**Uncrewed survey boat: product brief**

**Who and why**
- Offshore survey contractors map the seabed from a mother ship. They want an uncrewed surface vessel, a diesel survey boat, that works beside the ship for days.
- Ten boats a year.

**Performance**
- 14 knots at most; 120 hours at 5 knots on one filling.
- Carries 100 kg of sonar equipment, its faces at least 1.8 m below still water.

**Launch and recovery**
- At most 9.5 m long, 1.0 m in beam, and 4.5 m high in the ship's cradle.
- At most 2,000 kg with a full tank.
- Enters the cradle at up to 2 knots in a beam wind of 10 m/s, drawing at most 1.9 m.
- The cradle catches two 30 mm pins, one on each side, 1.47 m aft of the bow tip: 4.5 kN along the boat.
- A tow line ends in a soft shackle of 8 mm rope: 5 kN, pulling forward.
- Batteries are changed in the cradle.

**Equipment to carry**
- Dome radar, 550 mm across, on four M8 at 233 x 141.5 mm.
- Satellite terminal, 575 x 511 mm, on four M6 at 250 x 170 mm.
- Cameras, lidar, weather sensor and aerials with a clear view.

**Safety**
- No remote command may leave the boat unstable afloat.
- The engine stops on a button on board, on a radio signal, and when the control computer fails.

**Environment**
- Open sea, salt and sun. Electronics cases to IP67.

**Who makes it**
- A general engineering and plastics works: machining, welding, sheet, tube and bar work, thermoforming, moulding, printing and electronics assembly. Suppliers cast, forge, extrude, gear-cut and coat. Nobody in reach laminates fibre composites.

---

Sizes are in mm. x runs aft from the bow tip, z up from the sonar housing's underside.

**1. What the sea does to the boat.** 14 knots is 7.2 m/s, so the full head is 0.5 x 1,025 x 7.2² = 27 kPa. I put it on all topsides. Fuel for 120 hours is a 250 litre tank, 210 kg, or 1.75 kg/h. At 0.3 kg/kWh that is 5.8 kW for propeller and electrics.

**2. A narrow hull with its weight hung low.** Sonars in the hull's bottom would lie only about 0.6 m deep, so they need a strut. Could the hull stand up without ballast on it? At the full 1.0 m beam, waterplane stiffness gives about 0.05 x 7.5 x 1.0³ / 1.75 = 0.21 m. Engine, tank and mast have their centre some 0.4 m above the centre of buoyancy, by estimate, so it would capsize. I make the hull 820 wide and hang a ballasted gondola on the strut, its sonar faces at z = 0 and the waterline near 2,100. The ballast is flame-cut steel plate. Lead would be smaller, but needs casting.

**3. A keel that rises 1,200, but only 500 afloat.** A fixed keel would stand 5,230 high in the cradle and draw about 2,150, and fails both limits. Raised 1,200, the boat is 4,030 high. Stability goes with it: I estimate a metacentric height of 210 with the keel down, 95 at 500, and below zero at 1,200. So a window in the strut trips a switch at 500 and ends the lift. A key that merely bridged this switch could be left on at launch, and above 500 the window has passed the switch and stops nothing. So the lift driver reads key and height itself. Past 500 it rises only while a hand holds the key on the mast, which springs back when let go: 700 / 15 = 47 s in the cradle. The driver's program, not in the model yet, must let no command change that limit, nor raise the keel without a height reading.

**4. One screw lifts and holds.** A winch can't push the keel down, and a ram brings oil and a second 1.2 m of length. A Tr32x6 screw stands ahead of the strut.
- Need: the keel is about 490 kg, 4.8 kN, plus guide friction.
- Give: 24 N m x 2π x 0.34 / 0.006 = 8.5 kN, at 150 rpm x 6 = 15 mm/s.
- At 34 % efficiency the screw can't run back; the motor has a brake too.
- Buckling: a 25 core over 1,358 bears 20 kN.
- The nut floats by 1 in the strut's cap, so the guides take the side loads.

Two magnets under the cap are the lower stop and lock.

**5. The strut.** It is an aluminium extrusion, 330 x 80 with 6 walls, in acetal guides 905 apart. At 30 degrees of heel the keel pushes 2.4 kN sideways, 1.5 m below the lower guide: 3.6 kN m. The flanks alone give about 75 cm³, so 48 MPa. A turn at 14 knots also loads some 0.4 m² of strut from the side; that stress must be worked out before release.

**6. Shells of formed ASA, held by many frames.** Laminate is out of reach, and welded aluminium doesn't suit these double curves. ASA, vacuum-formed over one-sided tools, suits ten a year, but it is soft: I allow 10 MPa for lasting load against 42 once.
- A 9.5 wall between frames 255 apart has 235 clear: 0.5 x 0.027 x 235² / 9.5² = 8.3 MPa.
- The keel and engine bays get four pairs of frames each, the battery bay three. The tank's cradles serve as frames.
- In the bow the joint straps run down as a second skin, with a ladder frame between them.
- Under the removable aft cover no deck ties the sides, so stringers carry their load to the bulkheads.

A foam nose takes the bumps of the cradle.

**7. The shaft line.** 28 kW at 3,000 rpm is 89 N m; the 2:1 gearbox leaves about 170 N m at 1,500 rpm. A 30 shaft sees 16 x 170,000 / (π x 30³) = 32 MPa. On its end bearings alone it would whirl at 1,300 rpm. A bearing in the stern tube cuts the longest span to about 1,050 and lifts that to 3,200. The gearbox takes the thrust, and a cast bronze bracket holds the aft bearing.

**8. The rudder.**
- Force: 0.164 m² x 26.6 kPa x 1.2 = 5.2 kN at full helm.
- Stock: 5,200 x 0.303 to the lower bush's end is 1,576 N m, or 128 MPa in a 50 bar. With the reaction at the bush's middle it is 142, and in the propeller's race, which adds about 15 %, 163, against a yield of 205.
- Torque: 231 N m from the water, with its centre at 40 % of the chord, and 58 from the bushes: about 290, or 335 in the race.
- Actuator: 2,500 N on a 150 tiller gives 375 amidships, but only 293 at the worse end of the 35 degrees: missed in the race.

**9. One mast for four jobs.** It takes the raised strut, carries radar, cameras and aerials, leads the engine's air, and holds the tank and battery vents clear of the sea. Deck vents would swallow waves. Air enters the collar about 2.3 m above the water and comes down the mast's tail to a fan. A second fan drives warm air up the front. I estimate 0.12 m³/s of ventilation for 3.5 kW of engine heat: 3,500 / (1.2 x 1,005 x 0.12) = 24 K.

The mast's nose, 45 in radius and 96 behind the fore lidar, hides asin(45 / 96) = 28 degrees on each side of astern from it. So a second lidar stands behind the mast, 75 to starboard, where the nearest aerial is 51 degrees off astern. The mast switch has fifteen sockets, all taken, so the weather sensor plugs into the radio unit and leaves its socket to this lidar.

**10. Stopping, power and hoses.** Button, radio receiver and watchdog lie in series. When one opens, the fuel valve shuts and the drive contactor drops, which also cuts the run solenoid. Second contacts of button and receiver lie in the solenoid's own lead. A 24 V bank feeds the boat and a 12 V battery starts the engine. Power runs mostly to port, and network and CAN leads to starboard, through sealed transits. The gondola's cord coils round a rod in the mast and takes up the stroke. The filler hose falls to the tank, and the exhaust falls into a waterlock before it rises to the transom.

**Bought:** engine with gearbox, shaft, propeller, bearings, seals, lift screw and motor, actuator, pumps, fans, batteries, electronics, sonars and aerials.

**How the pieces are made**
- Hull, decks, hatches, mast halves, gondola shells, rudder skins: vacuum-formed, then routed or drilled where needed.
- Bulkheads, frames, tank and keel well: cut from sheet, bent where needed; the aluminium is welded.
- Bushes, housings, coupling: turned. Strut cap and tiller: milled.
- Strut: extruded and sawn. Shaft bracket: investment-cast and bored.
- Air duct, rudder block, whip arms: printed, as no tool pays at ten a year.

**Order of assembly**
1. Bond bulkheads, cradles, keel well and stern gear into the hull.
2. Fit shaft, engine, rudder, tank and batteries while the hull is open.
3. Bond in the remaining straps and frames; bolt on the platform, then its lift motor.
4. Pass the strut up through its guides; add screw and cap.
5. Bond the decks; lower the equipped mast, whose duct slips over the elbow.
6. Fit stern post, cover and hatches; weigh and float.

**Check against the brief**

| Target | Verdict |
|---|---|
| Length 9.5 m | met: 8.33 m over the satellite terminal |
| Beam 1.0 m | met: 0.82 m |
| Height 4.5 m | met: 4.03 m, keel raised |
| 2,000 kg fuelled | 1,580 + 210 = 1,790 kg, and 1,830 with 100 kg of sonars: under a tenth below the limit by estimate, so to be shown on the scale |
| Sonars 1.8 m deep | about 2.1 m, to be tested afloat |
| 100 kg of sonar equipment | to be tested: the set fitted weighs 60 kg, and the lift has force for 40 more |
| Draught 1.9 m at the cradle | about 1.65 m with the keel at 500, to be tested |
| 14 knots; 120 hours | to be tested |
| Entry at 2 knots, 10 m/s wind | to be tested; righting moment at 30 degrees is estimated at 990 N m against 400 from the wind |
| Bow pins, 4.5 kN | bearing in deck and doubler 4,500 / (30 x 15) = 10 MPa; tilting of the deck to be tested |
| Tow, 5 kN | four M8 at 34 MPa in shear; the deck round them to be tested |
| Radar, terminal, sensors | bolt patterns met; the second lidar sees the sector astern that the mast hides from the first. Clear view missed for the radar, from which the mast hides a sector astern; whether it may stay blind there is a question for the buyer. Missed too for the weather sensor: an aerial 26 thick stands 138 ahead of it, so it must move or stand higher. Blind sectors of cameras and aerials are to be worked out |
| Batteries changed in the cradle | met: 330 across, they lift out under the aft cover between stringers 456 apart |
| No unstable command | to be tested: afloat the lift ends at 500, by the switch and by the driver's own reading of the height, and above that it rises only while a hand holds the key |
| Three ways to stop | button and radio met in the circuit, to be tested; the heartbeat comes from the second computer, whose program must also watch the one that steers and end the heartbeat when that fails; this is still to be shown and tested |
| IP67 cases | specified for the electronics cases, to be tested; mast and keel well are open to air and sea. Salt and sun: zinc anodes are fitted; the shell's 10 MPa must be tested at a sunlit skin's heat |

**Trade-offs I accept, after two I don't**
- The widest panel in the tank, keel, engine and battery bays, 285 between bow bulkhead and fore cradle, reaches 12 MPa as a flat strip. I expect local peaks near 15 beside the keel well. Both exceed my 10, and that is missed. A fourth cradle in the tank bay and even spacing there and in the battery bay must keep every strip within 258, where the same sum gives 10 MPa; their places and their fit to the formed shell are still to be worked out, and so is a doubler beside the keel well. At 258 nothing is left for a wall that thins in forming, so each hull's thickness is measured, and must be 9.5 there.
- Steering falls short at full helm, with 293 N m against about 335, and that stays open: the actuator must push at least 2,900 N, and more for a reserve.
- Bulkhead edges must be fitted by hand to the formed shells.
- The tank, 1,000 x 468, can't leave by its 898 x 344 hatch opening; changing it means cutting the deck.

**A shell and an actuator that work too hard**

The model below has neither the fourth cradle and the even spacing nor the doubler nor the stronger actuator nor a clear place for the weather sensor yet, and that holds up its release.

design.py (build123d, millimetres) builds the pieces and their assembly, and ends with product, the parts list, where each made piece names the folder of its shop programs. Its other words: bodies: what moves as one, the first standing still; joins: how the copies of a body hold; joints: a tree, each at 0 in the pose drawn; stops: copies that meet at the end of a range; loops: pins that close a linkage; couples: gears, screws, belts and cables; cables: drawn only; order: each copy with the way it comes from, and how far; show: about six seconds of the product at work; yearly: how many are made in a year; spec: the ratings, loads, sizes and flows of such a product; drives: what moves each axis; tools: tool points with their payload; balances: it walks, flies, swims or balances; unit: two parts of one bought reducer or screw. Part 1 of 7:

FILE: design.py
"""Uncrewed diesel survey boat with a lifting keel. x runs aft from the bow tip, y to starboard, z up from the gondola's underside."""
import math
from bisect import bisect
from functools import cache

from build123d import *


# ---------------------------------------------------------------- materials, finishes, standard parts
ASA, PETG, ALLOY, SHEET_ALLOY, STAINLESS, STEEL, ACETAL = "ASA", "PETG", "aluminium 6061-T6", "aluminium 5052-H32", "stainless steel 316", "mild steel S235", "acetal (POM)"
YELLOW, BLACK, GREY, WHITE = "#f9a50c paint", "#1d1c1e paint", "#b9bcbe paint", "#f1efe9 plastic"
YELLOW_PLASTIC, GREY_PLASTIC = "#f9a50c plastic", "#b9bcbe plastic"
BARE, BRIGHT, BRONZE, RUBBER, DARK = "aluminium", "stainless steel", "bronze", "black rubber", "#26272a plastic"
CLEARANCE = {3: 3.4, 4: 4.5, 5: 5.5, 6: 6.6, 8: 9, 10: 11, 12: 13.5, 16: 17.5}
PITCH = {3: 0.5, 4: 0.7, 5: 0.8, 6: 1, 8: 1.25, 10: 1.5, 12: 1.75, 16: 2, 20: 2.5, 33: 2}
# size: across flats, hexagon head, lock nut, key, washer (bore, outside, thickness)
HEXAGONS = {6: (10, 4, 7.2), 8: (13, 5.3, 9.2), 10: (16, 6.4, 11.4), 12: (18, 7.5, 14.4), 16: (24, 10, 19.6)}
CAP_HEADS = {3: (5.5, 2.5), 4: (7, 3), 5: (8.5, 4), 6: (10, 5), 8: (13, 6), 10: (16, 8), 12: (18, 10), 16: (24, 14)}
WASHERS = {6: (6.4, 12, 1.6), 8: (8.4, 16, 1.6), 10: (10.5, 20, 2), 12: (13, 24, 2.5), 16: (17, 30, 3)}
# ISO 7379, by the shoulder's size: thread, its length, head, its height, key
SHOULDER_SCREWS = {8: (6, 11, 13, 5.5, 4), 12: (10, 16, 18, 9, 6), 16: (12, 18, 24, 11, 8)}
TAPPING_PILOT = 0.8
UNIT_FLANGE, UNIT_FOOT = 18, 4  # the mounting flange of a boxed unit

# ---------------------------------------------------------------- hull and deck
LENGTH = 7700
SHEER = 2370  # joint of hull and deck
HULL_WALL, DECK_WALL, HATCH_WALL = 9.5, 8.5, 5
BOND, BUTT = 0.12, 0.16  # glue lines of toughened methacrylate: on a face, and between two trimmed edges
MAST_SEAT, MAST_SEAT_TAIL = 0.07, 0.6  # glue line round the mast, and what is added at its tail
SEAM = 2  # gap round a hatch
SKIRT = 80  # how far a skin runs on past its joint before it is trimmed
SECTION_SPANS = 10
# x, half beam, keel line, crown, flatness of the bottom, height of the bilge
HULL_LINES = [
    (560, 66, 1553, 2393, 0.80, 0.09),
    (1000, 133, 1551, 2538, 0.70, 0.16),
    (1500, 203, 1550, 2634, 0.63, 0.25),
    (2500, 315, 1551, 2724, 0.58, 0.38),
    (3730, 392, 1564, 2782, 0.58, 0.42),
    (5000, 410, 1642, 2792, 0.66, 0.34),
    (6000, 385, 1735, 2754, 0.74, 0.26),
    (7000, 320, 1840, 2606, 0.80, 0.20),
    (7760, 249, 1920, 2421, 0.82, 0.18),
]
HULL_STATIONS = (560, 700, 860, 1050, 1280, 1550, 1850, 2200, 2600, 3000, 3400, 3800, 4200, 4600, 5000, 5400, 5800, 6200, 6600, 7000, 7380, 7760)
HULL_FLARE = 2.5
DECK_SHAPE = (0.72, 0.30, 9)  # flatness of the crown, height of the shoulder, tumblehome
NOSE_SEAM, HULL_START = 600, 620
# x, half width, underside, widest line, top
NOSE_LINES = [(0, 6, 1588, 1604, 1614), (25, 11, 1570, 1655, 1672), (150, 23, 1560, 1915, 1945), (290, 37, 1556, 2198, 2232), (400, 49, 1555, 2282, 2320), (600, 72, 1553, 2370, 2407)]
NOSE_STATIONS = range(0, NOSE_SEAM + 1, 25)
NOSE_SCREWS = (1900, 2100, 2300)  # heights; a long ball-end key reaches them through the bow bulkhead's hand hole
DECK_SPLIT = 3120  # the router takes 2,500, so the deck is two lengths
COVER_EDGE = ((5350, 2790), (5616, SHEER))  # slanted front edge of the aft cover, at the crown and at the sheer
COVER_SHOULDER = 310  # inside this half width the edge is cut from above, outside it from the side
COVER_GAP, COVER_SEAL, COVER_TAPE, COVER_SCREW_RISE = 3, 3, 4, 20
COVER_PITCH = 200  # the most between two screws along the cover's sides
COVER_LANDING = (5300, 5690)
CUSHION = (18, 6.5, 4)  # rubber washers between a shell and what it is screwed to
FORE_HATCH = (2080, 3050, 208)  # from, to, half width
MAST_FOOT = (3200, 4370, 155)
AFT_HATCH = (4455, 5225, 325)
HATCH_CORNER, HATCH_SCREW_IN = 6.2, 19  # corners of the openings
LANDING, COAMING_LAP = 36, 30  # a coaming reaches so far under its hatch, and under the deck
COAMING_FOOT = {"Fore": 2500, "Mast": 2700, "Aft": 2560}  # its lower edge
SEAL_SQUEEZE, HATCH_SPACER = 1.3, (12, 6.4, 3.4)  # the tape is squeezed by 26 %, down to the spacers
KEEL_COLLAR, COLLAR_GAP, COLLAR_BLEND = 1528, 6, 26  # the neck round the strut: its lower edge, its play, its blend
BULKHEAD, TRANSOM = 20, 20
BOW_BULKHEAD, KEEL_BULKHEAD, ENGINE_BULKHEAD, AFT_BULKHEAD, STEERING_BULKHEAD = 1960, 3110, 4402, 5630, 6700
# A bonded strap laps the joint of hull and deck on each side of each bay; it locates the deck, and aft it is the cover's landing
LAP, LAP_SHEET = 35, 8.5  # above and below the joint
LAP_BAYS = {"bow": (740, BOW_BULKHEAD), "tank": (BOW_BULKHEAD + BULKHEAD, KEEL_BULKHEAD), "keel": (KEEL_BULKHEAD + BULKHEAD, ENGINE_BULKHEAD), "engine": (ENGINE_BULKHEAD + BULKHEAD, AFT_BULKHEAD),
            "battery": (AFT_BULKHEAD + BULKHEAD, STEERING_BULKHEAD), "steering": (STEERING_BULKHEAD + BULKHEAD, LENGTH - TRANSOM)}
LAP_STATIONS = (range(700, 2001, 50), range(700, 5701, 125), range(5600, LENGTH + 1, 50))  # in the bow, under the decks, and under the cover
# Frames and the tank's cradles part the flat topsides into panels of about 250, to bear the full head of 14 knots
FRAME_SHEET, FRAME_TIP, FRAME_TAPER, FRAME_WAIST = 20, 12, 220, (2170, 2290)  # a frame tapers to its foot, and narrows between these heights to pass the cable runs
# In the bow the straps run down to double the sides, and a level ladder frame holds these apart: its height, rail, rung, windows and their corners
BOW_STRAP_FOOT, BOW_FRAME_Z, BOW_FRAME = 1650, 2000, (45, 40, 4, 15)
# Under the cover no deck ties the sides: there a stringer under each strap spans the bay; how far its ends taper, and its inner edge fore and aft
STRINGERS, STRINGER_END, STRINGER_Z = {"battery": (120, 228, 228), "steering": (170, 230, 185)}, 30, SHEER - LAP - 1 - FRAME_SHEET
TRANSIT, TRANSIT_BORE, TRANSIT_Z, HOSE_TRANSIT, HOSE_TRANSIT_BORE = 64, 52, 2290, 90, 76  # transits; the rubber blocks that fill them round the cables are left out
PORT_HOLE, PORT_Z = 190, {"Keel bulkhead": 2470, "Bow bulkhead": 2500}  # hand holes from under the fore hatch to the keel lift and to the bow
# bulkhead: places of its transits as y, z
TRANSITS = {
    "Keel bulkhead": [(-270, 2430), (270, 2430), (200, 2530), (-80, 2660)],
    "Engine bulkhead": [(-315, TRANSIT_Z), (315, TRANSIT_Z), (170, 2660)],
    "Aft bulkhead": [(-315, TRANSIT_Z), (315, TRANSIT_Z), (-150, 2250), (-315, 2375), (-295, 2460), (240, 2610)],
    "Steering bulkhead": [(-260, TRANSIT_Z), (260, TRANSIT_Z)],
}
# For the filler hose, two bilge hoses, and the exhaust before and behind the waterlock
HOSE_TRANSITS = {"Keel bulkhead": (-175, 2385), "Engine bulkhead": (-280, 2440), "Aft bulkhead": (-165, 2055), "Steering bulkhead": (-160, 2270)}
# Hoses by their outside size, for tails of 51, 38, 19 and 10
EXHAUST_HOSE, FILLER_HOSE, SEA_HOSE, VENT_HOSE = 60, 48, 26, 16

# ---------------------------------------------------------------- deck fittings
BOW_FITTING = (1470, 2520)  # x, z
BOW_SPIGOT, BOW_DOUBLER = (30, 21), (1390, 1950, 2440)  # the spigot bears in the deck and its doubler (from, to, lower edge)
BOW_FITTING_PROFILE = [(0, -BOW_SPIGOT[1]), (BOW_SPIGOT[0] / 2 - 1, -BOW_SPIGOT[1]), (BOW_SPIGOT[0] / 2, 1 - BOW_SPIGOT[1]), (BOW_SPIGOT[0] / 2, 0), (49.5, 0), (50, 0.5), (50, 11), (47, 14), (36, 14), (36, 20), (33, 23), (15, 23), (15, 42), (13, 44), (0, 44)]
BOW_FLANGE, BOW_PAD, BOW_SQUEEZE, BOW_BACKING = 99, 8, 2.4, (110, 40, 8)  # the backing bar lies along the boat, where the deck is straight
TOW_X, TOW_BASE, TOW_BOLTS, TOW_HOOK, TOW_PAD = 1745, (330, 50, 6), (-135, -100, -65, 150), 8, 4
TOW_HOOK_OUTLINE = [(-40, 0), (118, 0), (118, 22), (88, 46), (-10, 46), (-40, 20)]
TOW_GUARD, TOW_GUARD_RISE, TOW_GUARD_Y = (10, 45, 290), 15, 19  # size, foot, arm
GUARD_PROP, GUARD_PROP_AT = (58, 5), 238  # width and sheet; its place along the arm
EYE_AT = (5400, -100)
PAD_X, PAD_SIZE = 5735, (200, 130, 22)
PUCK = (120, 14)
BILGE_OUTLET, FILLER_AT, SEACOCK_AT = (3500, 2295), (3675, -212), (4530, -110)
FORE_OUTLET, STERN_OUTLET = (2450, 2450), (-170, 2345)  # bilge outlets to starboard and in the transom
DECK_FILLER, FILLER_PLUG, FILLER_GASKET = (42, 58, 80), 36, (60, 3)  # thread, flange and length; the cap's thread
MANIFOLD_TAILS = ((70, -1), (54, 1), (86, 1))  # depth, and fore or aft
FITTING_HOLE, FITTING_GASKET, FITTING_LIFT = 25, (42, 3), 2.2

# ---------------------------------------------------------------- keel and gondola, under water
STROKE = 1200
STRUT = (330, 80, 20, 5.5)
STRUT_X, STRUT_WALL, STRUT_WEBS, STRUT_TAIL = 3565, 6, (70, 240), 34
STRUT_TOP = 2712
FOOT_SIZE, FOOT_BOLTS, FOOT_DOWELS = (420, 220, 20), ((-170, 0, 170), 80), ((-85, 80), (85, -80))
GONDOLA_X, GONDOLA_LENGTH, GONDOLA_JOINT, GONDOLA_WALL = 2910, 1880, 120, 6
# largest size, length of the nose, start of the tail, size at the tail
GONDOLA_PLAN = (290, 700, 900, 115)
GONDOLA_TOP = (200, 620, 950, 75)
GONDOLA_BOTTOM = (120, 450, 1420, 55)
DOME_SHAPE, BELLY_SHAPE = (0.66, 0.38, 4), (0.95, 0.05, 4)
GONDOLA_FRAME, FRAME_START, FRAME_PLAY, TAIL_PLATE = 40, 130, 2.5, 10
FRAME_WINDOWS = [(570, 1010, 135, 225), (570, 1010, -225, -135), (1480, 1700, -50, 50)]
SHELL_SCREWS, SHELL_SCREW_OFF = (450, 1100, 1720), 11
BALLAST = 60
BALLAST_SCREW = 75  # length, for the fore and the low ballast
FORE_BALLAST, LOW_BALLAST, AFT_BALLAST = (190, 350, 115, 165), (360, 560, 190, 230), (1230, 1640, 185, 130)
# place along the gondola, length, width
TRANSMIT_ARRAY, RECEIVE_ARRAY, POSITIONING_HEAD = (770, 400, 100), (1110, 110, 350), (1330, 140, 140)
ARRAY_FLANGE = 8
INS_AT, INS_SIZE = 485, (150, 170, 120)
BOTTLE_AT, BOTTLE_SIZE = 1125, (140, 90, 70)
STRUT_CABLE = (3720, 205, 25)  # x, z and size of the cable hole
STRUT_DRAIN = (15, 10)  # height over the foot and size of the hole that drains the aft cell into the gondola

# ---------------------------------------------------------------- keel well, lock and lift
WELL, WELL_HALF, WELL_SHEET = (3520, 3940), 80, 12  # inside
PLATFORM_TOP, PLATFORM_SHEET, WELL_FLANGE = 2600, 12, 15
BEDDING = (2.5, 30, 25)  # the elastic bond between the well and the hull: its least thickness, and the width and height of its fillet
WELL_RIM, WELL_RIM_SCREWS = 122, ((3560, 104), (3890, 104))
PLATFORM_HATCHES = [(3180, 3350, -200, 200), (3400, 3960, 150, 250), (3400, 3960, -250, -128), (4235, 4350, -220, 220)]
FRAME_NECK, FRAME_SHOULDER = 112, 1950
# The keel, engine and battery bays have one shape of side frame each. It leans to meet the shell at two heights, and gap-filling methacrylate beds the rest: about 2 thick, and up to 9 at the toe
# Stations; heights of the foot, the two meeting points and the head; depths below and beside the cable runs; what lines the deck over its head
SIDE_FRAMES = {"Third frame": ((3370, 3625, 3880, 4135), (1790, 1990, 2450, 2550), (80, 55), 0),
               "Fifth frame": ((4610, 4865, 5120, 5375), (1820, 1950, 2580, 2600), (80, 52), DECK_WALL + BOND),
               "Seventh frame": ((5900, 6182, 6440), (1885, 1990, 2300, STRINGER_Z - BOND), (60, 45), 0)}
FRAME_STANDOFF, FRAME_NOTCH = 0.4, (3, 1.5)  # at the ends of a bay the frames meet the bilge a little higher or lower, and stand off by so much; the room beside the strap and over it
GUIDE, GUIDE_PLAY, GUIDE_Z, GUIDE_SCREWS = 25, 0.8, (1630, 2535), (3560, 3900)
# Each guide is two halves, shimmed to the welded well and the measured strut; with the keel out, they pass end-on through the hull's neck
GUIDE_SHIM, GUIDE_SPLIT = 2, 1
WIPER, WIPER_GRIP = (17, 5), 0.5  # the skirt that closes the well's top: width and sheet
KEEL_LIMBER, KEEL_LIMBER_Y = 36, 145
# Afloat the keel stops here, where a window in the strut comes before a switch; in the cradle the lift driver lets it rise further while a hand holds the key
AFLOAT, STRUT_WINDOW = 500, (3835, 30)
AFLOAT_SWITCH, AFLOAT_GAP, AFLOAT_SCREWS = (26, 40, 18), 2.5, 16  # the switch's end faces the strut's flank squarely
BONDED_SEAL = (14, 8.7, 1)
LOCK_X, LOCK_Y, MAGNET, LOCK_PAD, LOCK_SCREWS, PAD_SCREWS = 3710, 64, (160, 34, 30), 12, 110, 70
SIDE_BLOCK, SIDE_BLOCK_Y = (160, 27, 58), 99
CAP_FLANGE, CAP_LID = 30, 6
CAP_OUTLINE = [(3405, 30), (3430, 44), (3520, 46), (3620, 82), (3800, 82), (3890, 58), (3945, 28)]
CAP_BOSS = [(3545, 22), (3610, 54), (3830, 54), (3922, 22)]
CAP_BOLTS, CAP_BOLT_Z, CAP_RELIEF = (3650, 3790), 2688, 15
LID_SCREWS = ((3620, 45), (3825, 40))
BUFFER, BUFFER_X = (50, 40), (3600, 3850)
SCREW_X, LEAD_SCREW, LEAD = 3450, 32, 6  # Tr32x6
LIFT_NUT = (45, 60, 76, 12, 62)  # body, length, flange, its thickness, bolt circle
NUT_FLOAT = 1  # the nut can shift so far under the cap, so that the guides and not the screw take side loads
LIFT_BEARING = (25, 52, 20.6)  # 3205
LIFT_HOUSING_PROFILE = [(22, -45), (45.5, -45), (46, -44.5), (46, 0), (64.5, 0), (65, 0.5), (65, 9.5), (64.5, 10), (26.5, 10), (26, 9.5), (26, -10.55), (22, -10.55)]
LIFT_HOUSING_BOLTS, WORM_BOLTS, WORM_BOX, WORM_BORE = 112, 75, (120, 100, 78), 18
BEARING_CAP, BEARING_CAP_BORE, BEARING_CAP_BOLTS, END_WASHER = (62, 62, 3), 44, 70, (28, 4)
TOP_JOURNAL, TOP_BUSH_SEAT = 20, 25
LIFT_SLEEVE_PROFILE = [(12.6, -45), (15, -45), (15, -25), (17, -25), (17, -10.55), (12.6, -10.55)]
KEY_GRIP = 0.01  # a shaft's keyway is so much narrower than its key, on each side
TOP_BUSH_PROFILE = [(10.1, -4), (17, -4), (17, 0), (12.54, 0), (12.54, 15.5), (12, 16), (10.1, 16)]
LIMIT_SWITCH, SWITCH_SINK, WIRE_SENSOR = (40, 26, 32), 5, (50, 46, 36)  # the lower switch senses the cap at 10 mm, the upper one the lid at 8

# ---------------------------------------------------------------- mast
MAST = ((2770, 3280, 970, 210, 45, 22), (4720, 3315, 860, 182, 45, 22))  # z, leading edge, chord, thickness, nose and tail radius
MAST_WALL, MAST_BASE, MAST_TOP, TOP_PLATE, MAST_SHELF = 8, 2725, 4720, 8, 10
# x, z, length, height, sides, screws along; the lower one lies to starboard
PANELS = {"Upper panel": (3825, 4150, 460, 320, (-1, 1), 3), "Lower panel": (3770, 3050, 700, 400, (1,), 4)}
LOWER_DOOR = (3570, 3900)  # the opening behind the lower panel lies between the mast's legs, so that the wall runs on above them
UPPER_DOOR_END = 3965  # the openings behind the upper panels end ahead of the duct's wall
PANEL_SHEET, PANEL_GAP, PANEL_SEAL, PANEL_LAP, PANEL_CORNER = 2, 2.4, 3.2, 28, 50
# The engine's air comes down the mast's tail, behind a wall: its aft face at the mast's base, its rake, sheet and top
DUCT_WALL, DUCT_GROMMETS = (4046, 2.2, MAST_SHELF, 4560), (2790, 2850)
DUCT, DUCT_X, ELBOW_TOP = (160, 2), 4125, 2620  # the elbow that leads it on to the engine bay
DUCT_SHELL, DUCT_PLAY = 3, 1  # the duct between the two hangs under the mast: the wall of its socket, and the play with which that slips over the elbow
OUTLET_FAN_AT, FAN_BORE = (0, 2680), 156  # the engine bay's air leaves over the platform and up the mast
AIR_OUTLET, AIR_COWL = (3850, 3790, 220, 90), (260, 170, 70, 4, 20)  # x, z, length and height; length, height, depth, wall and flange; to starboard
AIR_INTAKE = (3720, 160, 80)  # x, length and height of the openings inside the collar
MAST_VENTS, VENT_THREAD = ((3360, 3500), (4125, 3620)), 20  # for the tank and for the batteries, to starboard
MAST_CABLE_HOLE, MAST_DRAIN = (3540, 32), (3970, 8)  # x and size
MAST_LEG, MAST_LEG_X = (25, 4, 272.5), (3506, 3966)  # box, wall, length; they carry the mast down to the keel well
# The gondola's cord is coiled round a rod, which enters the strut; a tube takes the closed coil when the keel is up
CORD_TUBE, CORD_TUBE_LID, CORD_ROD, CORD_COIL, CORD_EXIT = (130, 3, 330), 5, (50, 2, 2660), 84, 3775  # the rod: size, wall, lower end
COLLAR_SOCKET, COLLAR_SOCKETS, COLLAR_DRAINS = 20, (4275, 4295), ((3250, 120), (4230, 110))
GLAND_THREAD, GLAND_SHANK, BUTTON_THREAD = 40, 28, 22
MAST_SWITCH, MAST_SWITCH_X, RADIO_UNIT, RADIO_UNIT_X, SOCKET_PITCH, SHELF_HOLE = (130, 110, 60), 3873, (130, 110, 150), 3560, 26, (3972, 35, 25)
MAST_GLAND, DECK_GLAND_X = (3713, 4594), 4305
STOP_BUTTON, CRADLE_KEY, STERN_GLAND_AT = (4125, 3400), (4125, 3300), (160, 2300)  # to starboard
COLLAR_Z, COLLAR_FLOOR, COLLAR_LID, COLLAR_BAND = (4385, 4510), 5, 6, 3
COLLAR = [(3140, 70), (3250, 170), (3420, 220), (4030, 220), (4250, 150), (4340, 60)]
MAST_SADDLES, BAND_SADDLES = ((3513, 4283), (3513, 4091), (3796, 3900)), (3505, 3552, 3695, 3756)  # screws of the cable saddles inside the port wall, and inside the collar
CABLE_WRAP, CABLE_WRAP_AT = (40, 2, 45), (4305, 3990)  # size, wall, length; x and z: it binds the two cables behind the mast
COLLAR_POST, COLLAR_POSTS = 16, ((3330, 130), (3750, 165), (4170, 110))
CAMERAS, SIDE_LIGHT_X, PORTHOLE = ((0, 0.5), (2, 0.08), (4, 0.5)), 3623, 32  # facet and share of it
GRILLE = (3915, 11, 16, 12, 70)  # x, slots, their pitch, width and height
RADOME_X, RADOME_FEET, RADOME_FOOT = 2990, (233, 141.5), 16
RADOME_PROFILE = [(0, 0), (180, 0), (275, 35), (272, 120), (256, 218), (0, 226)]
RADAR_ARM, RADAR_ARM_ENDS, RADAR_ARM_BOLTS, ARM_NOTCH = (60, 40, 3), (2830, 3425), (3355, 3402), 34
ARM_SLEEVE, RADAR_CABLE_HOLE = (16, 2.5), 16
RADAR_TRAY, RADAR_TRAY_ENDS = (240, 42, 4), (2814, 3285)
CABLE_COVER, CABLE_COVER_Z = (30, 58, 22, 2), (4035, 4383)  # how far it stands proud, where it touches the mast, how far it runs on, sheet
EAR, EAR_AT = 26, ((3660, 110), (3805, -110))
TAIL_AERIAL, TAIL_AERIAL_Z, TAIL_AERIAL_OFF, AERIAL_CLIP = (32, 640), 3650, 44, (48, 20)
# what it is, finish, grams, stud, outline as radius and height, places on the top plate, places on the collar
AERIALS = {
    "Beacon": ("all-round LED signal lamp 24 V 3 W", "#c98f8a plastic", 400, 12, [(45, 0), (45, 14), (40, 16), (40, 58), (32, 70)], [(3429, 0)], []),
    "Thin whip": ("AIS whip aerial", "#55585c plastic", 120, 8, [(10, 0), (10, 25), (3, 32), (3, 307)], [(3521, 0)], []),
    "Positioning aerial": ("GNSS survey aerial on its stem", WHITE, 900, 16, [(42, 0), (42, 10), (34, 14), (40, 58), (80, 66), (80, 88), (66, 100), (30, 106)], [(3631, 0), (3835, 0)], []),
    "Rod aerial": ("2.4 GHz rod aerial", WHITE, 450, 16, [(18, 0), (18, 45), (11, 55), (11, 420), (12, 420), (12, 433), (8, 439)], EAR_AT, []),
    "Long aerial": ("network radio rod aerial", WHITE, 700, 16, [(16, 0), (16, 115), (13, 120), (13, 485), (14.5, 485), (14.5, 504), (10, 510)], [(3997, 0)], [(4255, 0)]),
    "Weather sensor": ("ultrasonic weather station 24 V 2 W", "#efe6cf plastic", 900, 16, [(28, 0), (28, 40), (40, 50), (40, 165), (57, 170), (57, 272), (50, 280)], [(4135, 0)], []),
    "Short aerial": ("radio stop rod aerial", WHITE, 200, 12, [(13, 0), (13, 30), (9, 36), (9, 266), (6, 270)], [], [(4185, -60)]),
    "Lidar": ("16-channel lidar 24 V 10 W on its riser", "#d8d8d4 paint", 1100, 12, [(45, 0), (45, 62), (41, 64), (41, 100), (45, 102), (45, 119), (40, 125)], [], [(3262, 0), (4215, 75)]),
}
BACKUP_AERIAL, BACKUP_AERIAL_AT = (110, 56, 36), (3733, -45)

# ---------------------------------------------------------------- engine, shaft and propeller
# Places on the shaft are measured forward from the middle of the propeller
PROPELLER_AT, SHAFT_RAKE, SHAFT = (7080, 1590), 8, 30
TAPER, SHAFT_KEY, SHAFT_THREAD = 80, (8, 7, 56), 20  # ISO 4566, 1:10
PROPELLER, PROPELLER_PITCH, PROPELLER_HUB = 400, 390, 60  # it takes the engine's 170 N m at 1,500 rpm and 14 knots
BLADE = [(20, 62, 15), (60, 108, 12), (110, 146, 9), (155, 132, 6.5), (183, 84, 5), (197, 30, 3)]  # radius, chord, thickness
BRACKET_AT, BRACKET_BOSS, BRACKET_LEG, BRACKET_PALM, BRACKET_BOLTS, BRACKET_PAD = 135, 64, (90, 24, 7, 3), (170, 120, 12), (126, 80), 5
BRACKET_BACKING = 6
RUBBER_BEARING, BRACKET_BORE = (45, 120), 45.25  # the bearing is bedded in epoxy
STERN_TUBE, STERN_TUBE_ENDS = (48.3, 4), (670, 1520)  # 1 1/2 inch pipe
TUBE_BEARING = (40, 120)  # it halves the shaft's span, which alone would whirl at 1,300 rpm
SEAL_FACE, GEARBOX_FACE = 1610, 1810
FLEXIBLE_DISC, DISC_SINK, FLANGE, FLANGE_BOLTS = (125, 30), 12, (100, 14), 80
COUPLING = (58, 94)
BED, BED_Y, BED_TOP, BED_BOLTS = (60, 70), 205, 1860, 36
MOUNT_X, MOUNT, MOUNT_BOLTS, ENGINE_FOOT = (4660, 5080), (180, 50, 6, 78), 140, 14
CRANK_RISE = 70
STRAINER, FUEL_FILTER, EXTINGUISHER, WATERLOCK, BILGE_PUMP = (104, 170, 112), (84, 190, 92), (100, 300, 108), (180, 120, 340), (66, 96, 74)
WATERLOCK_Z, WATERLOCK_OUTLET, DIAPHRAGM_PUMP, SEACOCK_HANDLE = 1930, 280, (110, 90, 90), (50, 60, 60)
ENGINE_CONTROL, FAN, SIPHON_BREAKER = (230, 150, 95), (172, 172, 51), (76, 70, 84)
EXHAUST_AT, EXHAUST, EXHAUST_TAIL, EXHAUST_GASKET, HULL_ANODE_AT, ANODE_STRAP = (-170, 2260), 56, 51, (80, 3), (120, 2040), 4

# ---------------------------------------------------------------- rudder and steering
# Heights are measured up the stock from the hull's bottom
# Full helm at 14 knots puts 5.2 kN and 1,570 N m on the stock: 130 MPa, and 150 in the propeller's race, against a yield of 205
RUDDER_X, RUDDER_RAKE, HELM, STOCK, STOCK_ENDS = 7370, 6, 35, 50, (-614, 394)
STOCK_TAPER = (-30, 18)  # two flats begin at this height, and are so far apart at the tip
RUDDER_FOIL = ((-620, -40, 240, 46, 15, 4.5), (-8, -85, 295, 72, 24, 4.5))  # z, leading edge, chord, thickness, nose and tail radius
RUDDER_SKIN, RUDDER_RIB, RIB_SHORT, MIDDLE_RIB = 4, 6, 70, -310
TIP_PLATE, TIP_SCREWS = ([(-110, 45), (-70, 100), (270, 100)], 8), (45, 110)
RUDDER_TUBE, RUDDER_TUBE_LENGTH, RUDDER_BLOCK = (64, 58), 293, (160, 100, 28, 65)  # the block: its size at the foot and at the top, and the heights of its cone
RUDDER_BUSH_PROFILE = [(25.2, -7), (31, -7), (31, 0), (29.06, 0), (29.06, 54.5), (28.5, 55), (25.2, 55)]
STEERING_SHELF, SHELF_AFT, STEERING_FRAME, LIMBER = (303, 315), 130, 15, 40
RUDDER_HOUSING_PROFILE = [(32, -45), (40.5, -45), (41, -44.5), (41, 0), (65.5, 0), (66, 0.5), (66, 11.5), (65.5, 12), (40, 12), (40, 35), (33, 35), (32.5, 34.5), (32.5, 19), (26, 19), (26, -15), (32, -15)]
RUDDER_HOUSING_BOLTS, LIP_SEAL, THRUST_WASHER = 106, (50, 65, 8), (80, 4)
TILLER, TILLER_HUB, TILLER_ARM, TILLER_HEIGHT, TILLER_BORE, TILLER_LEAD, TILLER_BOLT = 150, 80, 40, 40, 50.06, 1, 12
ACTUATOR, ACTUATOR_PIN, ACTUATOR_EYE, ACTUATOR_STROKE = 500, 16, (34, 20), 200
PEDESTAL, STEERING_POST, STOP_RADIUS, STOP_ANGLE = 60, 40, 92, 38
ANGLE_SENSOR, SENSOR_BRIDGE = (44, 36, 22), 4

# ---------------------------------------------------------------- stern post
POST, POST_WALL, POST_FOOT, POST_RAKE = 100, 3, (7765, 2200), 11.3
POST_BASE, POST_BASE_Z, POST_BOLTS, POST_CHEEK = (200, 210, 8), 2295, (156, 150), 6
TERMINAL, TERMINAL_AT, TERMINAL_TILT = (575, 511, 41), (8040, 3256), 8.5
POST_PLATE, POST_PLATE_AT, TERMINAL_SCREWS = (300, 220, 8), -70, (250, 170)
WHIP, WHIP_X, WHIP_TOP, WHIP_STUD = 22, 7682, 3708, 16
WHIP_ARMS, WHIP_ARM, ARM_EAR, ARM_SLIT = {"Lower whip arm": 2590, "Upper whip arm": 2950}, (40, 48), (68, 14), 2

# ---------------------------------------------------------------- tank, batteries and electronics
TANK_ENDS, TANK_SHEET = (2080, 3080), 4
TANK = [(110, 1670), (205, 1900), (232, 2330)]  # half section of the 250 litre tank, on the middle of its sheet
BAFFLES, BAFFLE_HOLE = (2410, 2750), 90
CRADLES, CRADLE = {"Fore cradle": 2275, "Middle cradle": 2565, "Aft cradle": 2860}, 20
BARRED_CRADLES = {name: CRADLES[name] for name in ("Fore cradle", "Aft cradle")}  # these take the bars that hold the tank down
HOLD_DOWN, HOLD_DOWN_SCREWS, TANK_CLEAT = (40, 532, 10), 504, (30, 200, 8)
FILLER_ELBOW_AT, FUEL_VALVE_AT, SENDER_AT, TANK_BOSS = (3030, -175), (3040, 80), (3040, -80), 10
TANK_CLEAT_GAP = 0.5
BOBBIN, BOBBIN_Y = (40, 25), 160
RACK_ENDS, RACK = (2220, 3000), (400, 5)
COMPUTER, SONAR_PROCESSOR, NETWORK_SWITCH, CONVERTER, STOP_RECEIVER = (220, 150, 75), (250, 160, 130), (130, 110, 50), (160, 110, 60), (90, 70, 40)
CONTROL_BOX, CONTROL_BOX_WALL, CONTROL_LID, BOX_SCREWS = (190, 140, 55), 3, 5, (172, 122)
BOARD, BOARD_SCREWS, BOARD_RISE = (120, 90, 1.6), [(x, y) for x in (-55, 0, 55) for y in (-40, 40)], 10
# The board's terminals, each behind a cable gland of the box: x and side
BOARD_PORTS = {name: (x, side) for side, names in ((-1, ("24V IN", "KEEL LOCK", "FUEL VALVE", "CONTACTOR")), (1, ("HEARTBEAT", "RELEASE", "STOP BUTTON", "RADIO STOP"))) for name, x in zip(names, (-42, -16, 24, 42))}
BOARD_PORT_Y, BOX_GLAND, BOX_GLAND_Z = 38, (14, 6.4, 14), 17
BATTERY, BATTERY_Y, BATTERY_PITCH = (330, 171, 220), 45, 172
BATTERY_TRAY, BATTERY_TRAY_Z, BATTERY_STOP, STOP_SCREWS = (350, 35, 4), 1890, (20, 300, 20), 220
POWER_BOX, LIFT_DRIVER, TERMINAL_SUPPLY, STERN_RADIO, STRAP, BATTERY_FUSE = (240, 150, 150), (180, 130, 60), (150, 90, 45), (130, 90, 45), (38, 1.5), (28, 30)


# ---------------------------------------------------------------- curves and skins


def fair(rows):
    """The batten through rows of (x, sizes ...): a function that gives the sizes at any x."""
    xs, n = [r[0] for r in rows], len(rows)
    steps = [b - a for a, b in zip(xs, xs[1:])]
    columns = []
    for ys in list(zip(*rows))[1:]:
        pivot, load, bend = [1.0] * n, [0.0] * n, [0.0] * n
        for i in range(1, n - 1):
            share = steps[i - 1] / pivot[i - 1] if i > 1 else 0
            pivot[i] = 2 * (steps[i - 1] + steps[i]) - share * steps[i - 1]
            load[i] = 6 * ((ys[i + 1] - ys[i]) / steps[i] - (ys[i] - ys[i - 1]) / steps[i - 1]) - share * load[i - 1]
        for i in range(n - 2, 0, -1):
            bend[i] = (load[i] - steps[i] * bend[i + 1]) / pivot[i]
        columns.append((ys, bend))

    def sizes(x):
        i = min(max(bisect(xs, x) - 1, 0), n - 2)
        b = (x - xs[i]) / steps[i]
        a = 1 - b
        return [a * ys[i] + b * ys[i + 1] + ((a**3 - a) * m[i] + (b**3 - b) * m[i + 1]) * steps[i] ** 2 / 6 for ys, m in columns]

    return sizes


def root(error, low, high):
    """Where error changes its sign between low and high."""
    rising = error(high) > error(low)
    for _ in range(40):
        middle = (low + high) / 2
        low, high = (low, middle) if (error(middle) > 0) == rising else (middle, high)
    return (low + high) / 2


def quarter_poles(x, half, joint, apex, flat, full, lean):
    """The Bezier poles of a starboard quarter section, from the centre line at height apex to the joint, half out."""
    rise = joint - apex
    shoulder = half - math.tan(math.radians(lean)) * (1 - full) * min(abs(rise), 4 * half)
    return [(x, 0, apex), (x, flat * half, apex), (x, shoulder, apex + full * rise), (x, half, joint)]


def quarter(x, t, *sizes):
    """The point of that section at t, from 0 to 1."""
    weights = ((1 - t) ** 3, 3 * t * (1 - t) ** 2, 3 * t * t * (1 - t), t**3)
    return Vector(*(sum(w * c for w, c in zip(weights, column)) for column in zip(*quarter_poles(x, *sizes))))


def outward(surface, x, t):
    """The outer normal of a skin."""
    normal = (surface(x + 0.01, t) - surface(x - 0.01, t)).cross(surface(x, t + 1e-4) - surface(x, t - 1e-4)).normalized()
    normal = Vector(normal.X, normal.Y if t else 0, normal.Z).normalized()
    return normal if surface(x, 0).Z > surface(x, 1).Z else -normal


def beneath(surface, x, t, depth):
    """The point of station x that lies depth under a skin, square to it."""
    station = x
    for _ in range(12 if depth else 1):
        point = surface(station, t) - outward(surface, station, t) * depth
        if abs(point.X - x) < 1e-4:
            break
        station = max(station + x - point.X, 0.02)
    return Vector(x, point.Y if t else 0, point.Z)


def port(point):
    return Vector(point.X, -point.Y, point.Z)


def station_wire(surface, x, depth, skirt):
    """The section at x, depth under a skin; it runs on past the joint by skirt."""
    ts = [1.02 * k / SECTION_SPANS for k in range(SECTION_SPANS + 1)]
    points = [beneath(surface, x, t, depth) for t in ts]
    first = Vector(0, beneath(surface, x, 1e-3, depth).Y / 1e-3, 0)
    last = (beneath(surface, x, ts[-1] + 1e-3, depth) - beneath(surface, x, ts[-1] - 1e-3, depth)) / 2e-3
    hem = points[-1] + Vector(0, skirt * 0.04, math.copysign(skirt, last.Z))
    sides = [Edge.make_spline([f(p) for p in points], [f(first), f(last)], parameters=ts, scale=False) for f in (Vector, port)]
    return Wire([sides[0], Edge.make_line(points[-1], hem), Edge.make_line(hem, port(hem)), Edge.make_line(port(hem), port(points[-1])), sides[1]])


@cache
def body(surface, depth, stations):
    """All that lies more than depth under a skin; a room reaches further past the joint than the outside does."""
    return Solid.make_loft([station_wire(surface, x, depth, SKIRT + depth / 2) for x in stations])


hull_lines = fair(HULL_LINES)
nose_lines = fair(NOSE_LINES)


def hull_skin(x, t):
    half, keel, _, flat, full = hull_lines(x)
    return quarter(x, t, half, SHEER, keel, flat, full, HULL_FLARE)


def deck_skin(x, t):
    half, _, crown, _, _ = hull_lines(x)
    return quarter(x, t, half, SHEER, crown, *DECK_SHAPE)


def gondola_size(x, largest, nose, shoulder, tail):
    if x < nose:
        return largest * math.sqrt(1 - (1 - x / nose) ** 2)
    return largest - (largest - tail) * (max(x - shoulder, 0) / (GONDOLA_LENGTH - shoulder)) ** 2


def dome_skin(x, t):
    return quarter(x, t, gondola_size(x, *GONDOLA_PLAN), GONDOLA_JOINT, GONDOLA_JOINT + gondola_size(x, *GONDOLA_TOP), *DOME_SHAPE)


def belly_skin(x, t):
    return quarter(x, t, gondola_size(x, *GONDOLA_PLAN), GONDOLA_JOINT, GONDOLA_JOINT - gondola_size(x, *GONDOLA_BOTTOM), *BELLY_SHAPE)


def hull_body(depth):
    return body(hull_skin, depth, HULL_STATIONS)


def deck_body(depth):
    return body(deck_skin, depth, HULL_STATIONS if depth <= DECK_WALL else HULL_STATIONS[5:-2])


def gondola_body(surface, depth):
    """The stations crowd toward the round nose."""
    reach = GONDOLA_LENGTH + 30 + depth - (depth + 1)
    return body(surface, depth, tuple(depth + 1 + reach * (0.08 * f + 0.92 * f * f) for f in (k / 24 for k in range(25))))


def seat(surface, x, y=None, z=None, depth=0, side=1):
    """A place on a skin, given by y or by z, depth under it, with its z axis pointing out."""
    t = 0 if y == 0 else root(lambda t: surface(x, t).Y - abs(y) if z is None else surface(x, t).Z - z, 0, 1)
    normal = outward(surface, x, t)
    point = surface(x, t) - normal * depth
    if (y or side) < 0:
        point, normal = port(point), port(normal)
    return Plane(point, x_dir=Vector(1, 0, 0) - normal * normal.X, z_dir=normal).location


def half_width(x, z, depth, surface=None):
    """How far out the room reaches at that place."""
    surface = surface or (hull_skin if z <= SHEER else deck_skin)
    return beneath(surface, x, root(lambda t: beneath(surface, x, t, depth).Z - z, 0, 1.05), depth).Y


def block(x0, x1, y0, y1, z0, z1):
    return Solid.make_box(abs(x1 - x0), abs(y1 - y0), abs(z1 - z0), Plane((min(x0, x1), min(y0, y1), min(z0, z1))))


def rod(diameter, start, end):
    way = Vector(end) - Vector(start)
    return Solid.make_cylinder(diameter / 2, way.length, Plane(start, z_dir=way))


def prism(face, z0, z1):
    return Solid.extrude(Pos(0, 0, z0) * face, (0, 0, z1 - z0))


def rounded(points, radius):
    """A polygon with round corners."""
    face = Face(Wire.make_polygon([Vector(*p) for p in points]))
    face = face if face.normal_at().Z > 0 else -face
    return face.fillet_2d(radius, face.vertices()) if radius else face


def window(x0, x1, y0, y1, radius):
    return rounded([(x0, y0), (x1, y0), (x1, y1), (x0, y1)], radius)


def foil_flank(chord, thickness, nose, tail):
    """Centre and radius of the arc that forms the starboard flank of a foil, between its round nose and tail."""

    def centre(radius):
        span = chord - tail - nose
        along = ((radius - nose) ** 2 - (radius - tail) ** 2 + span**2) / (2 * span)
        return Vector(nose + along, -math.sqrt((radius - nose) ** 2 - along**2))

    radius = root(lambda r: r + centre(r).Y - thickness / 2, chord * 0.7, chord * 10)
    return centre(radius), radius


def foil(chord, thickness, nose, tail, grow=0):
    """A foil section with its leading edge at the origin, grown all round by grow."""
    centre, radius = foil_flank(chord, thickness, nose, tail)
    fore, aft = (centre + (Vector(x, 0) - centre).normalized() * (radius + grow) for x in (nose, chord - tail))
    crest = centre + ((fore + aft) / 2 - centre).normalized() * (radius + grow)
    arcs = [(fore, (-grow, 0), port(fore)), (port(fore), port(crest), port(aft)), (port(aft), (chord + grow, 0), aft), (aft, crest, fore)]
    return Face(Wire([Edge.make_three_point_arc(*arc) for arc in arcs]))


def between(low, high, z):
    """The row at height z between two rows that start with their heights."""
    share = (z - low[0]) / (high[0] - low[0])
    return [a + (b - a) * share for a, b in zip(low[1:], high[1:])]


def foil_at(rows, z, grow=0):
    edge, *section = between(*rows, z)
    return Pos(edge, 0) * foil(*section, grow)


def foil_body(rows, z0, z1, grow=0):
    return Solid.make_loft([(Pos(0, 0, z) * foil_at(rows, z, grow)).outer_wire() for z in (z0, z1)], ruled=True)


def spot(origin, z_dir, x_dir=None):
    return Plane(origin, x_dir=x_dir, z_dir=z_dir).location


def turned(profile):
    """The face that a list of (radius, z) corners encloses, ready to revolve about z."""
    return Face(Wire.make_polygon([(r, 0, z) for r, z in profile]))


def lathed(profile):
    return Solid.revolve(turned(profile), 360, Axis.Z)


def strip(points, thickness, radius):
    """The section of a bent strip in the XZ plane: its middle runs through points, with an inside radius at each bend."""
    points = [Vector(*p) for p in points]
    ways = [(b - a).normalized() for a, b in zip(points, points[1:])]
    lefts = [Vector(-w.Y, w.X) for w in ways]
    mitres = [lefts[0], *((a + b) / (1 + a.dot(b)) for a, b in zip(lefts, lefts[1:])), lefts[-1]]
    face = rounded([p + m * (thickness / 2) for p, m in zip(points, mitres)] + [p - m * (thickness / 2) for p, m in zip(points, mitres)][::-1], 0)
    for point, mitre, a, b in zip(points[1:], mitres[1:], ways, ways[1:]):
        for side in (1, -1):
            corner = face.vertices().sort_by_distance(point + mitre * (side * thickness / 2))[0]
            face = face.fillet_2d(radius + thickness * (a.cross(b).Z * side < 0), [corner])
    return Plane.XZ.location * face


def room_section(x0, x1, depth=HULL_WALL + BOND, deck_depth=None, deck=True):
    """The largest outline, in y and z, that fits inside the skin all the way from x0 to x1."""

    def side(surface, under, widest=None):
        last = min(root(lambda t: beneath(surface, x, t, under).Z - SHEER, 0.5, 1.1) for x in (x0, x1))
        if widest and under < depth:
            last = root(lambda t: min(beneath(surface, x, t, under).Y for x in (x0, x1)) - widest, 0.3, last)
        points = []
        for k in range(21):
            t = last * k / 20
            normal = outward(surface, x0, t)
            point = min((beneath(surface, x, t, under) for x in (x0, x1)), key=lambda p: p.Y * normal.Y + p.Z * normal.Z)
            points.append(Vector(point.Y, point.Z))
        mirrored = [Vector(-p.X, p.Y) for p in points[:0:-1]]
        return Edge.make_spline(mirrored + points, parameters=list(range(41))), points[-1]

    below, end = side(hull_skin, depth)
    flipped = lambda p: Vector(-p.X, p.Y)
    if deck:
        above, start = side(deck_skin, deck_depth or depth, end.X - 0.5)
        below, above = below.trim(0.004, 0.996), above.trim(0.008, 0.992)
        step = [below @ 1, above @ 1] if start.X > end.X - 4 else [below @ 1, Vector(start.X, (below @ 1).Y), above @ 1]
        links = [Edge.make_line(f(a), f(b)) for a, b in zip(step, step[1:]) for f in (Vector, flipped)]
        face = Face(Wire([below, above, *links]))
    else:
        face = Face(Wire([below, Edge.make_line(end, flipped(end))]))
    return face if face.normal_at().Z > 0 else -face


def across(x):
    """Where a flat piece stands across the boat: its x is the boat's y, its y the boat's z."""
    return Plane.YZ.offset(x).location


def along_boat(y):
    """Where a flat piece stands fore and aft, with its upper face to port."""
    return Plane.XZ.offset(-y).location


# ---------------------------------------------------------------- the parts list, filled in beside each piece

HOME, FLIP = Location(), Rot(180, 0, 0)
UP, DOWN, AFT, FORE, PORT, STARBOARD = (0, 0, 1), (0, 0, -1), (1, 0, 0), (-1, 0, 0), (0, -1, 0), (0, 1, 0)
AT, PIECES, HOLES, INSERTS, JOINS = {}, {}, {}, {}, []


def made(name, material, finish, *places, **more):
    AT[name] = places or (HOME,)
    PIECES[name] = {"folder": name.lower().replace(" ", "_").replace("-", "_"), "material": material, "finish": finish, **more}


def bought(name, what, finish, grams, *places, **more):
    AT[name] = places or (HOME,)
    PIECES[name] = {"bought": what, "finish": finish, "grams": grams, **more}


def catalogue(name, what, places):
    AT[name] = tuple(places)
    PIECES[name] = {"bought": what, "finish": "brass"} if what.startswith("INSERT") else {"bought": what, "finish": BRIGHT, "material": STAINLESS}


def full(name):
    """A screw's name with what is put on its thread."""
    return next((listed for listed in AT if listed.split(",")[0] == name), name)


def each(*names):
    """All copies of these pieces; a name with a number stands for that copy."""
    return [copy for name in map(full, names) for copy in ([f"{name}-{k + 1}" for k in range(len(AT[name]))] if name in AT else [name])]


def join(kind, first, *others):
    JOINS.extend([a, b, kind] for a in each(first) for b in each(*others))


def pair(kind, first, second):
    JOINS.extend([a, b, kind] for a, b in zip(each(first), each(second)))


def thread(male, size, z0, z1, place=HOME, pitch=None):
    return {"male": male, "d": size, "pitch": pitch or PITCH[size], "from": list((place * Pos(0, 0, z0)).position), "to": list((place * Pos(0, 0, z1)).position)}


def holes(piece, places, diameter, depth, above=2, tap=False, sink=0, ream=False):
    """Holes in a piece, down the -z axis of places in the boat; gives those that are new, in the piece's coordinates."""
    new = []
    for place in places:
        own = min(AT[piece], key=lambda at: (at.position - place.position).length).inverse() * place
        if all((own.position - old["at"].position).length > 0.1 for old in HOLES.setdefault(piece, [])):
            HOLES[piece].append({"at": own, "d": diameter, "depth": depth, "above": above, "tap": tap, "sink": sink, "ream": ream})
            new.append(own)
    return new


def tapped(piece, places, size, depth, start=0, through=None):
    """Threads that begin start under each place and end at depth, or leave a piece that is through thick."""
    end = start + through if through else depth
    for own in holes(piece, places, size, end + 2 * bool(through), 2 - start, tap=True):
        if "bought" in PIECES[piece]:
            PIECES[piece].setdefault("threads", []).append(thread(False, size, -start, -end, own))


def drilled(piece):
    """The cutters for a piece's holes."""
    cutters = []
    for hole in HOLES.get(piece, []):
        radius, top, bottom = hole["d"] / 2, hole["above"], -hole["depth"]
        outline = [(0, top), (radius, top), (radius, bottom), (0, bottom)]
        if hole["sink"]:
            outline[:2] = [(0, 3), (hole["sink"] / 2 + 3, 3), (radius, radius - hole["sink"] / 2)]
        if hole["tap"]:
            core, floor = radius - PITCH[hole["d"]] / 2, bottom - 3 * PITCH[hole["d"]]
            outline[-1:] = [(core, bottom), (core, floor), (0, floor)]
        cutter = lathed(outline)
        if hole["sink"] and PIECES[piece].get("material") == ASA:
            cutter = cutter.transform_geometry(Matrix())  # as a spline surface, like the shell that it cuts
        cutters.append(hole["at"] * cutter)
    return cutters


def sizes_of(standard):
    kind, size = standard.split()
    return kind, *(float(n) if "." in n else int(n) for n in size.lstrip("M").split("x"))


def lock_nuts(name, size, places):
    catalogue(name + " nut washer", f"ISO7089 M{size}", places)
    catalogue(name + " nut", f"ISO7040 M{size}", [p * Pos(0, 0, WASHERS[size][2]) for p in places])


def shoulder_screws(name, size, length, steel, finish, grams, *places):
    """Their shoulders end at places."""
    bought(name, f"shoulder screw ISO 7379 {size} x {length}, {steel}", finish, grams, *places, threads=[thread(True, SHOULDER_SCREWS[size][0], 0, -SHOULDER_SCREWS[size][1])])

def shoulder_screw(size, length):
    """The shoulder is ground 0.02 under its size, and is 0.2 longer."""
    stud, stud_length, head, height, key = SHOULDER_SCREWS[size]
    radius, neck = size / 2 - 0.01, length + 0.2
    with BuildPart() as screw:
        revolve(turned([(0, -stud_length), (stud / 2, -stud_length), (stud / 2, 0), (radius, 0), (radius, neck), (head / 2, neck), (head / 2, neck + height), (0, neck + height)]), Axis.Z)
        add(hexagon(key, neck + height * 0.4, neck + height), mode=Mode.SUBTRACT)
    return screw.part


def screws(name, standard, places, through=(), into=None, grip=0, thick=None, washer=False, nut=False, hole=None, sealed=False, locked=False):
    """Screws whose heads bear at places: clearance in the pieces that they pass, then a thread in the last one, or a washer and lock nut, grip further down."""
    kind, size, length = sizes_of(standard)
    lift = WASHERS[size][2] if washer else 0
    in_metal = into and all(PIECES[piece].get("material") not in (ASA, PETG, ACETAL) for piece in (into, *through))
    catalogue(name + (", thread sealant" if sealed else ", thread lock" if locked or in_metal else ""), standard, [p * Pos(0, 0, lift) for p in places])
    if washer:
        catalogue(name + " washer", f"ISO7089 M{size}", places)
    for piece in through:
        holes(piece, places, hole or CLEARANCE[math.ceil(size)], length - lift + 4, sink=2.24 * size * (kind == "ISO10642" and piece == through[0]))
    if nut:
        lock_nuts(name, size, [p * Pos(0, 0, -depth) * FLIP for p, depth in zip(places, grip if isinstance(grip, list) else [grip] * len(places))])
    elif into and kind == "TAPPING":
        holes(into, places, round(size * TAPPING_PILOT, 1), length + 10)
    elif into:
        tapped(into, places, size, length - lift + 2 * PITCH[size], grip, thick)


def inserts(standard, places, piece, depth):
    _, size, length = sizes_of(standard)
    name = f"Insert M{size}"
    catalogue(name, standard, [*AT.get(name, ()), *(p * Pos(0, 0, -depth) for p in places)])
    INSERTS[piece] = each(name)[-len(places):]
    holes(piece, places, size + 1, depth + length + 3)
    join("press", piece, *INSERTS[piece])


def ring_of(place, diameter, count=4, start=45):
    return [place * Rot(0, 0, start + 360 * k / count) * Pos(diameter / 2, 0, 0) for k in range(count)]


def grid_of(place, dx, dy):
    return [place * Pos(i * dx / 2, j * dy / 2, 0) for i in (-1, 1) for j in (-1, 1)]


def unit_feet(name, size):
    """The screw places of a boxed unit: two in each flange, or one if it is narrow."""
    spread = (-size[1] / 2 + 14, size[1] / 2 - 14) if size[1] > 100 else (0,)
    return [at * Pos(i * (size[0] + UNIT_FLANGE) / 2, y, UNIT_FOOT) for at in AT[name] for i in (-1, 1) for y in spread]


def unit_screws(name, standard, units, host, thick=None):
    """Screws that hold boxed units, given as name: size, on one piece."""
    screws(name, standard, [at for unit, size in units.items() for at in unit_feet(unit, size)], (), host, UNIT_FOOT, thick)
    for unit, size in units.items():
        holes(unit, unit_feet(unit, size), CLEARANCE[math.ceil(sizes_of(standard)[1])], UNIT_FOOT + 2)


def unit_box(size, fins=0):
    """A sealed case with a mounting flange at each end, cooling fins on top and a socket on its +y side."""
    length, width, height = size
    with BuildPart() as case:
        with BuildSketch():
            RectangleRounded(length, width, 8)
        extrude(amount=height)
        chamfer(case.edges().group_by(Axis.Z)[-1], 2)
        with BuildSketch():
            RectangleRounded(length + 2 * UNIT_FLANGE, width - 6, 4)
        extrude(amount=UNIT_FOOT)
        if fins:
            with Locations((0, 0, height)), GridLocations(0, (width - 30) / fins, 1, fins):
                Box(length + 2, (width - 30) / fins / 2, 14, mode=Mode.SUBTRACT)
        add(rod(20, (0, width / 2 - 2, height / 2), (0, width / 2 + 10, height / 2)))
    return case.part


def socket_of(name, size, copy=0):
    """Where a boxed unit's cable leaves, z pointing out."""
    return AT[name][copy] * Pos(0, size[1] / 2 + 10, size[2] / 2) * Rot(-90, 0, 0)


def hexagon(across_flats, z0, z1):
    return prism(Face(Wire.make_polygon([Vector(across_flats / math.sqrt(3), 0).rotate(Axis.Z, 60 * k) for k in range(6)])), z0, z1)


@cache
def standard_part(standard):
    kind, size, *rest = sizes_of(standard)
    radius, length = size / 2, rest[0] if rest else 0
    shank = [(radius, 0.6 - length), (radius - 0.6, -length), (0, -length)]
    with BuildPart() as part:
        if kind == "ISO4762":
            head, key = CAP_HEADS[size]
            revolve(turned([(0, size), (head / 2 - size / 10, size), (head / 2, size * 0.9), (head / 2, 0), (radius, 0), *shank]), Axis.Z)
            add(hexagon(key, size * 0.45, size), mode=Mode.SUBTRACT)
        elif kind == "ISO10642":
            revolve(turned([(0, 0), (1.12 * size, 0), (radius, -0.62 * size), *shank]), Axis.Z)
            add(hexagon(CAP_HEADS[size][1] * 0.8, -0.44 * size, 0), mode=Mode.SUBTRACT)
        elif kind == "ISO4017":
            revolve(turned([(0, 0), (radius, 0), *shank]), Axis.Z)
            add(hexagon(HEXAGONS[size][0], 0, HEXAGONS[size][1]))
        elif kind == "ISO4026":
            revolve(turned([(0, 0), (radius, 0), *shank]), Axis.Z)
            add(hexagon(radius, -radius, 0), mode=Mode.SUBTRACT)
        elif kind == "TAPPING":
            revolve(turned([(0, 0.83 * size), (0.63 * size, 0.83 * size), (0.95 * size, 0.48 * size), (0.95 * size, 0), (radius, 0), (radius, 0.8 * size - length), (0.5, -length), (0, -length)]), Axis.Z)
            add([block(-radius, radius, -0.5, 0.5, radius, size), block(-0.5, 0.5, -radius, radius, radius, size)], mode=Mode.SUBTRACT)
        elif kind == "ISO7040":
            flats, _, height = HEXAGONS[size]
            add([hexagon(flats, 0, height - 0.3 * size), rod(flats - 1.5, (0, 0, 1), (0, 0, height))])
            add(rod(size, (0, 0, 0), (0, 0, height)), mode=Mode.SUBTRACT)
        elif kind == "ISO7089":
            inside, outside, thickness = WASHERS[size]
            revolve(turned([(inside / 2, 0), (outside / 2, 0), (outside / 2, thickness), (inside / 2, thickness)]), Axis.Z)
        elif kind == "INSERT":
            revolve(turned([(radius, 0), (radius + 0.5, 0), (radius + 0.5, -length), (radius, -length)]), Axis.Z)
        elif kind == "ISO2338":
            revolve(turned([(0, 0), (radius - 0.6, 0), (radius, 1.5), (radius, length - 1.5), (radius - 0.6, length), (0, length)]), Axis.Z)
    return part.part


def copies(name, piece=None):
    piece = standard_part(PIECES[name]["bought"]) if piece is None else piece
    return [place * piece for place in AT[name]]


# ---------------------------------------------------------------- hull and deck


def strut_section(grow=0):
    return Pos(STRUT_X, 0) * foil(*STRUT, grow)


def strut_flank(x):
    """On the strut's port flank, with -y square out of it."""
    centre, radius = foil_flank(*STRUT)
    lean = math.degrees(math.asin((x - STRUT_X - centre.X) / radius))
    return Pos(STRUT_X + centre.X, -centre.Y) * Rot(0, 0, lean) * Pos(0, -radius)


def hatch_outline(hatch, grow=0):
    x0, x1, half = hatch
    return window(x0 - grow, x1 + grow, -half - grow, half + grow, HATCH_CORNER * bool(grow))


def hatch_prism(hatch, grow=0):
    return prism(hatch_outline(hatch, grow), SHEER + 20, 3000)


def hatch_seats(hatch, count):
    x0, x1, half = hatch
    xs = [x0 + 60 + (x1 - x0 - 120) * k / (count - 1) for k in range(count)]
    return [seat(deck_skin, x, side * (half - HATCH_SCREW_IN), depth=0.3) for x in xs for side in (-1, 1)]
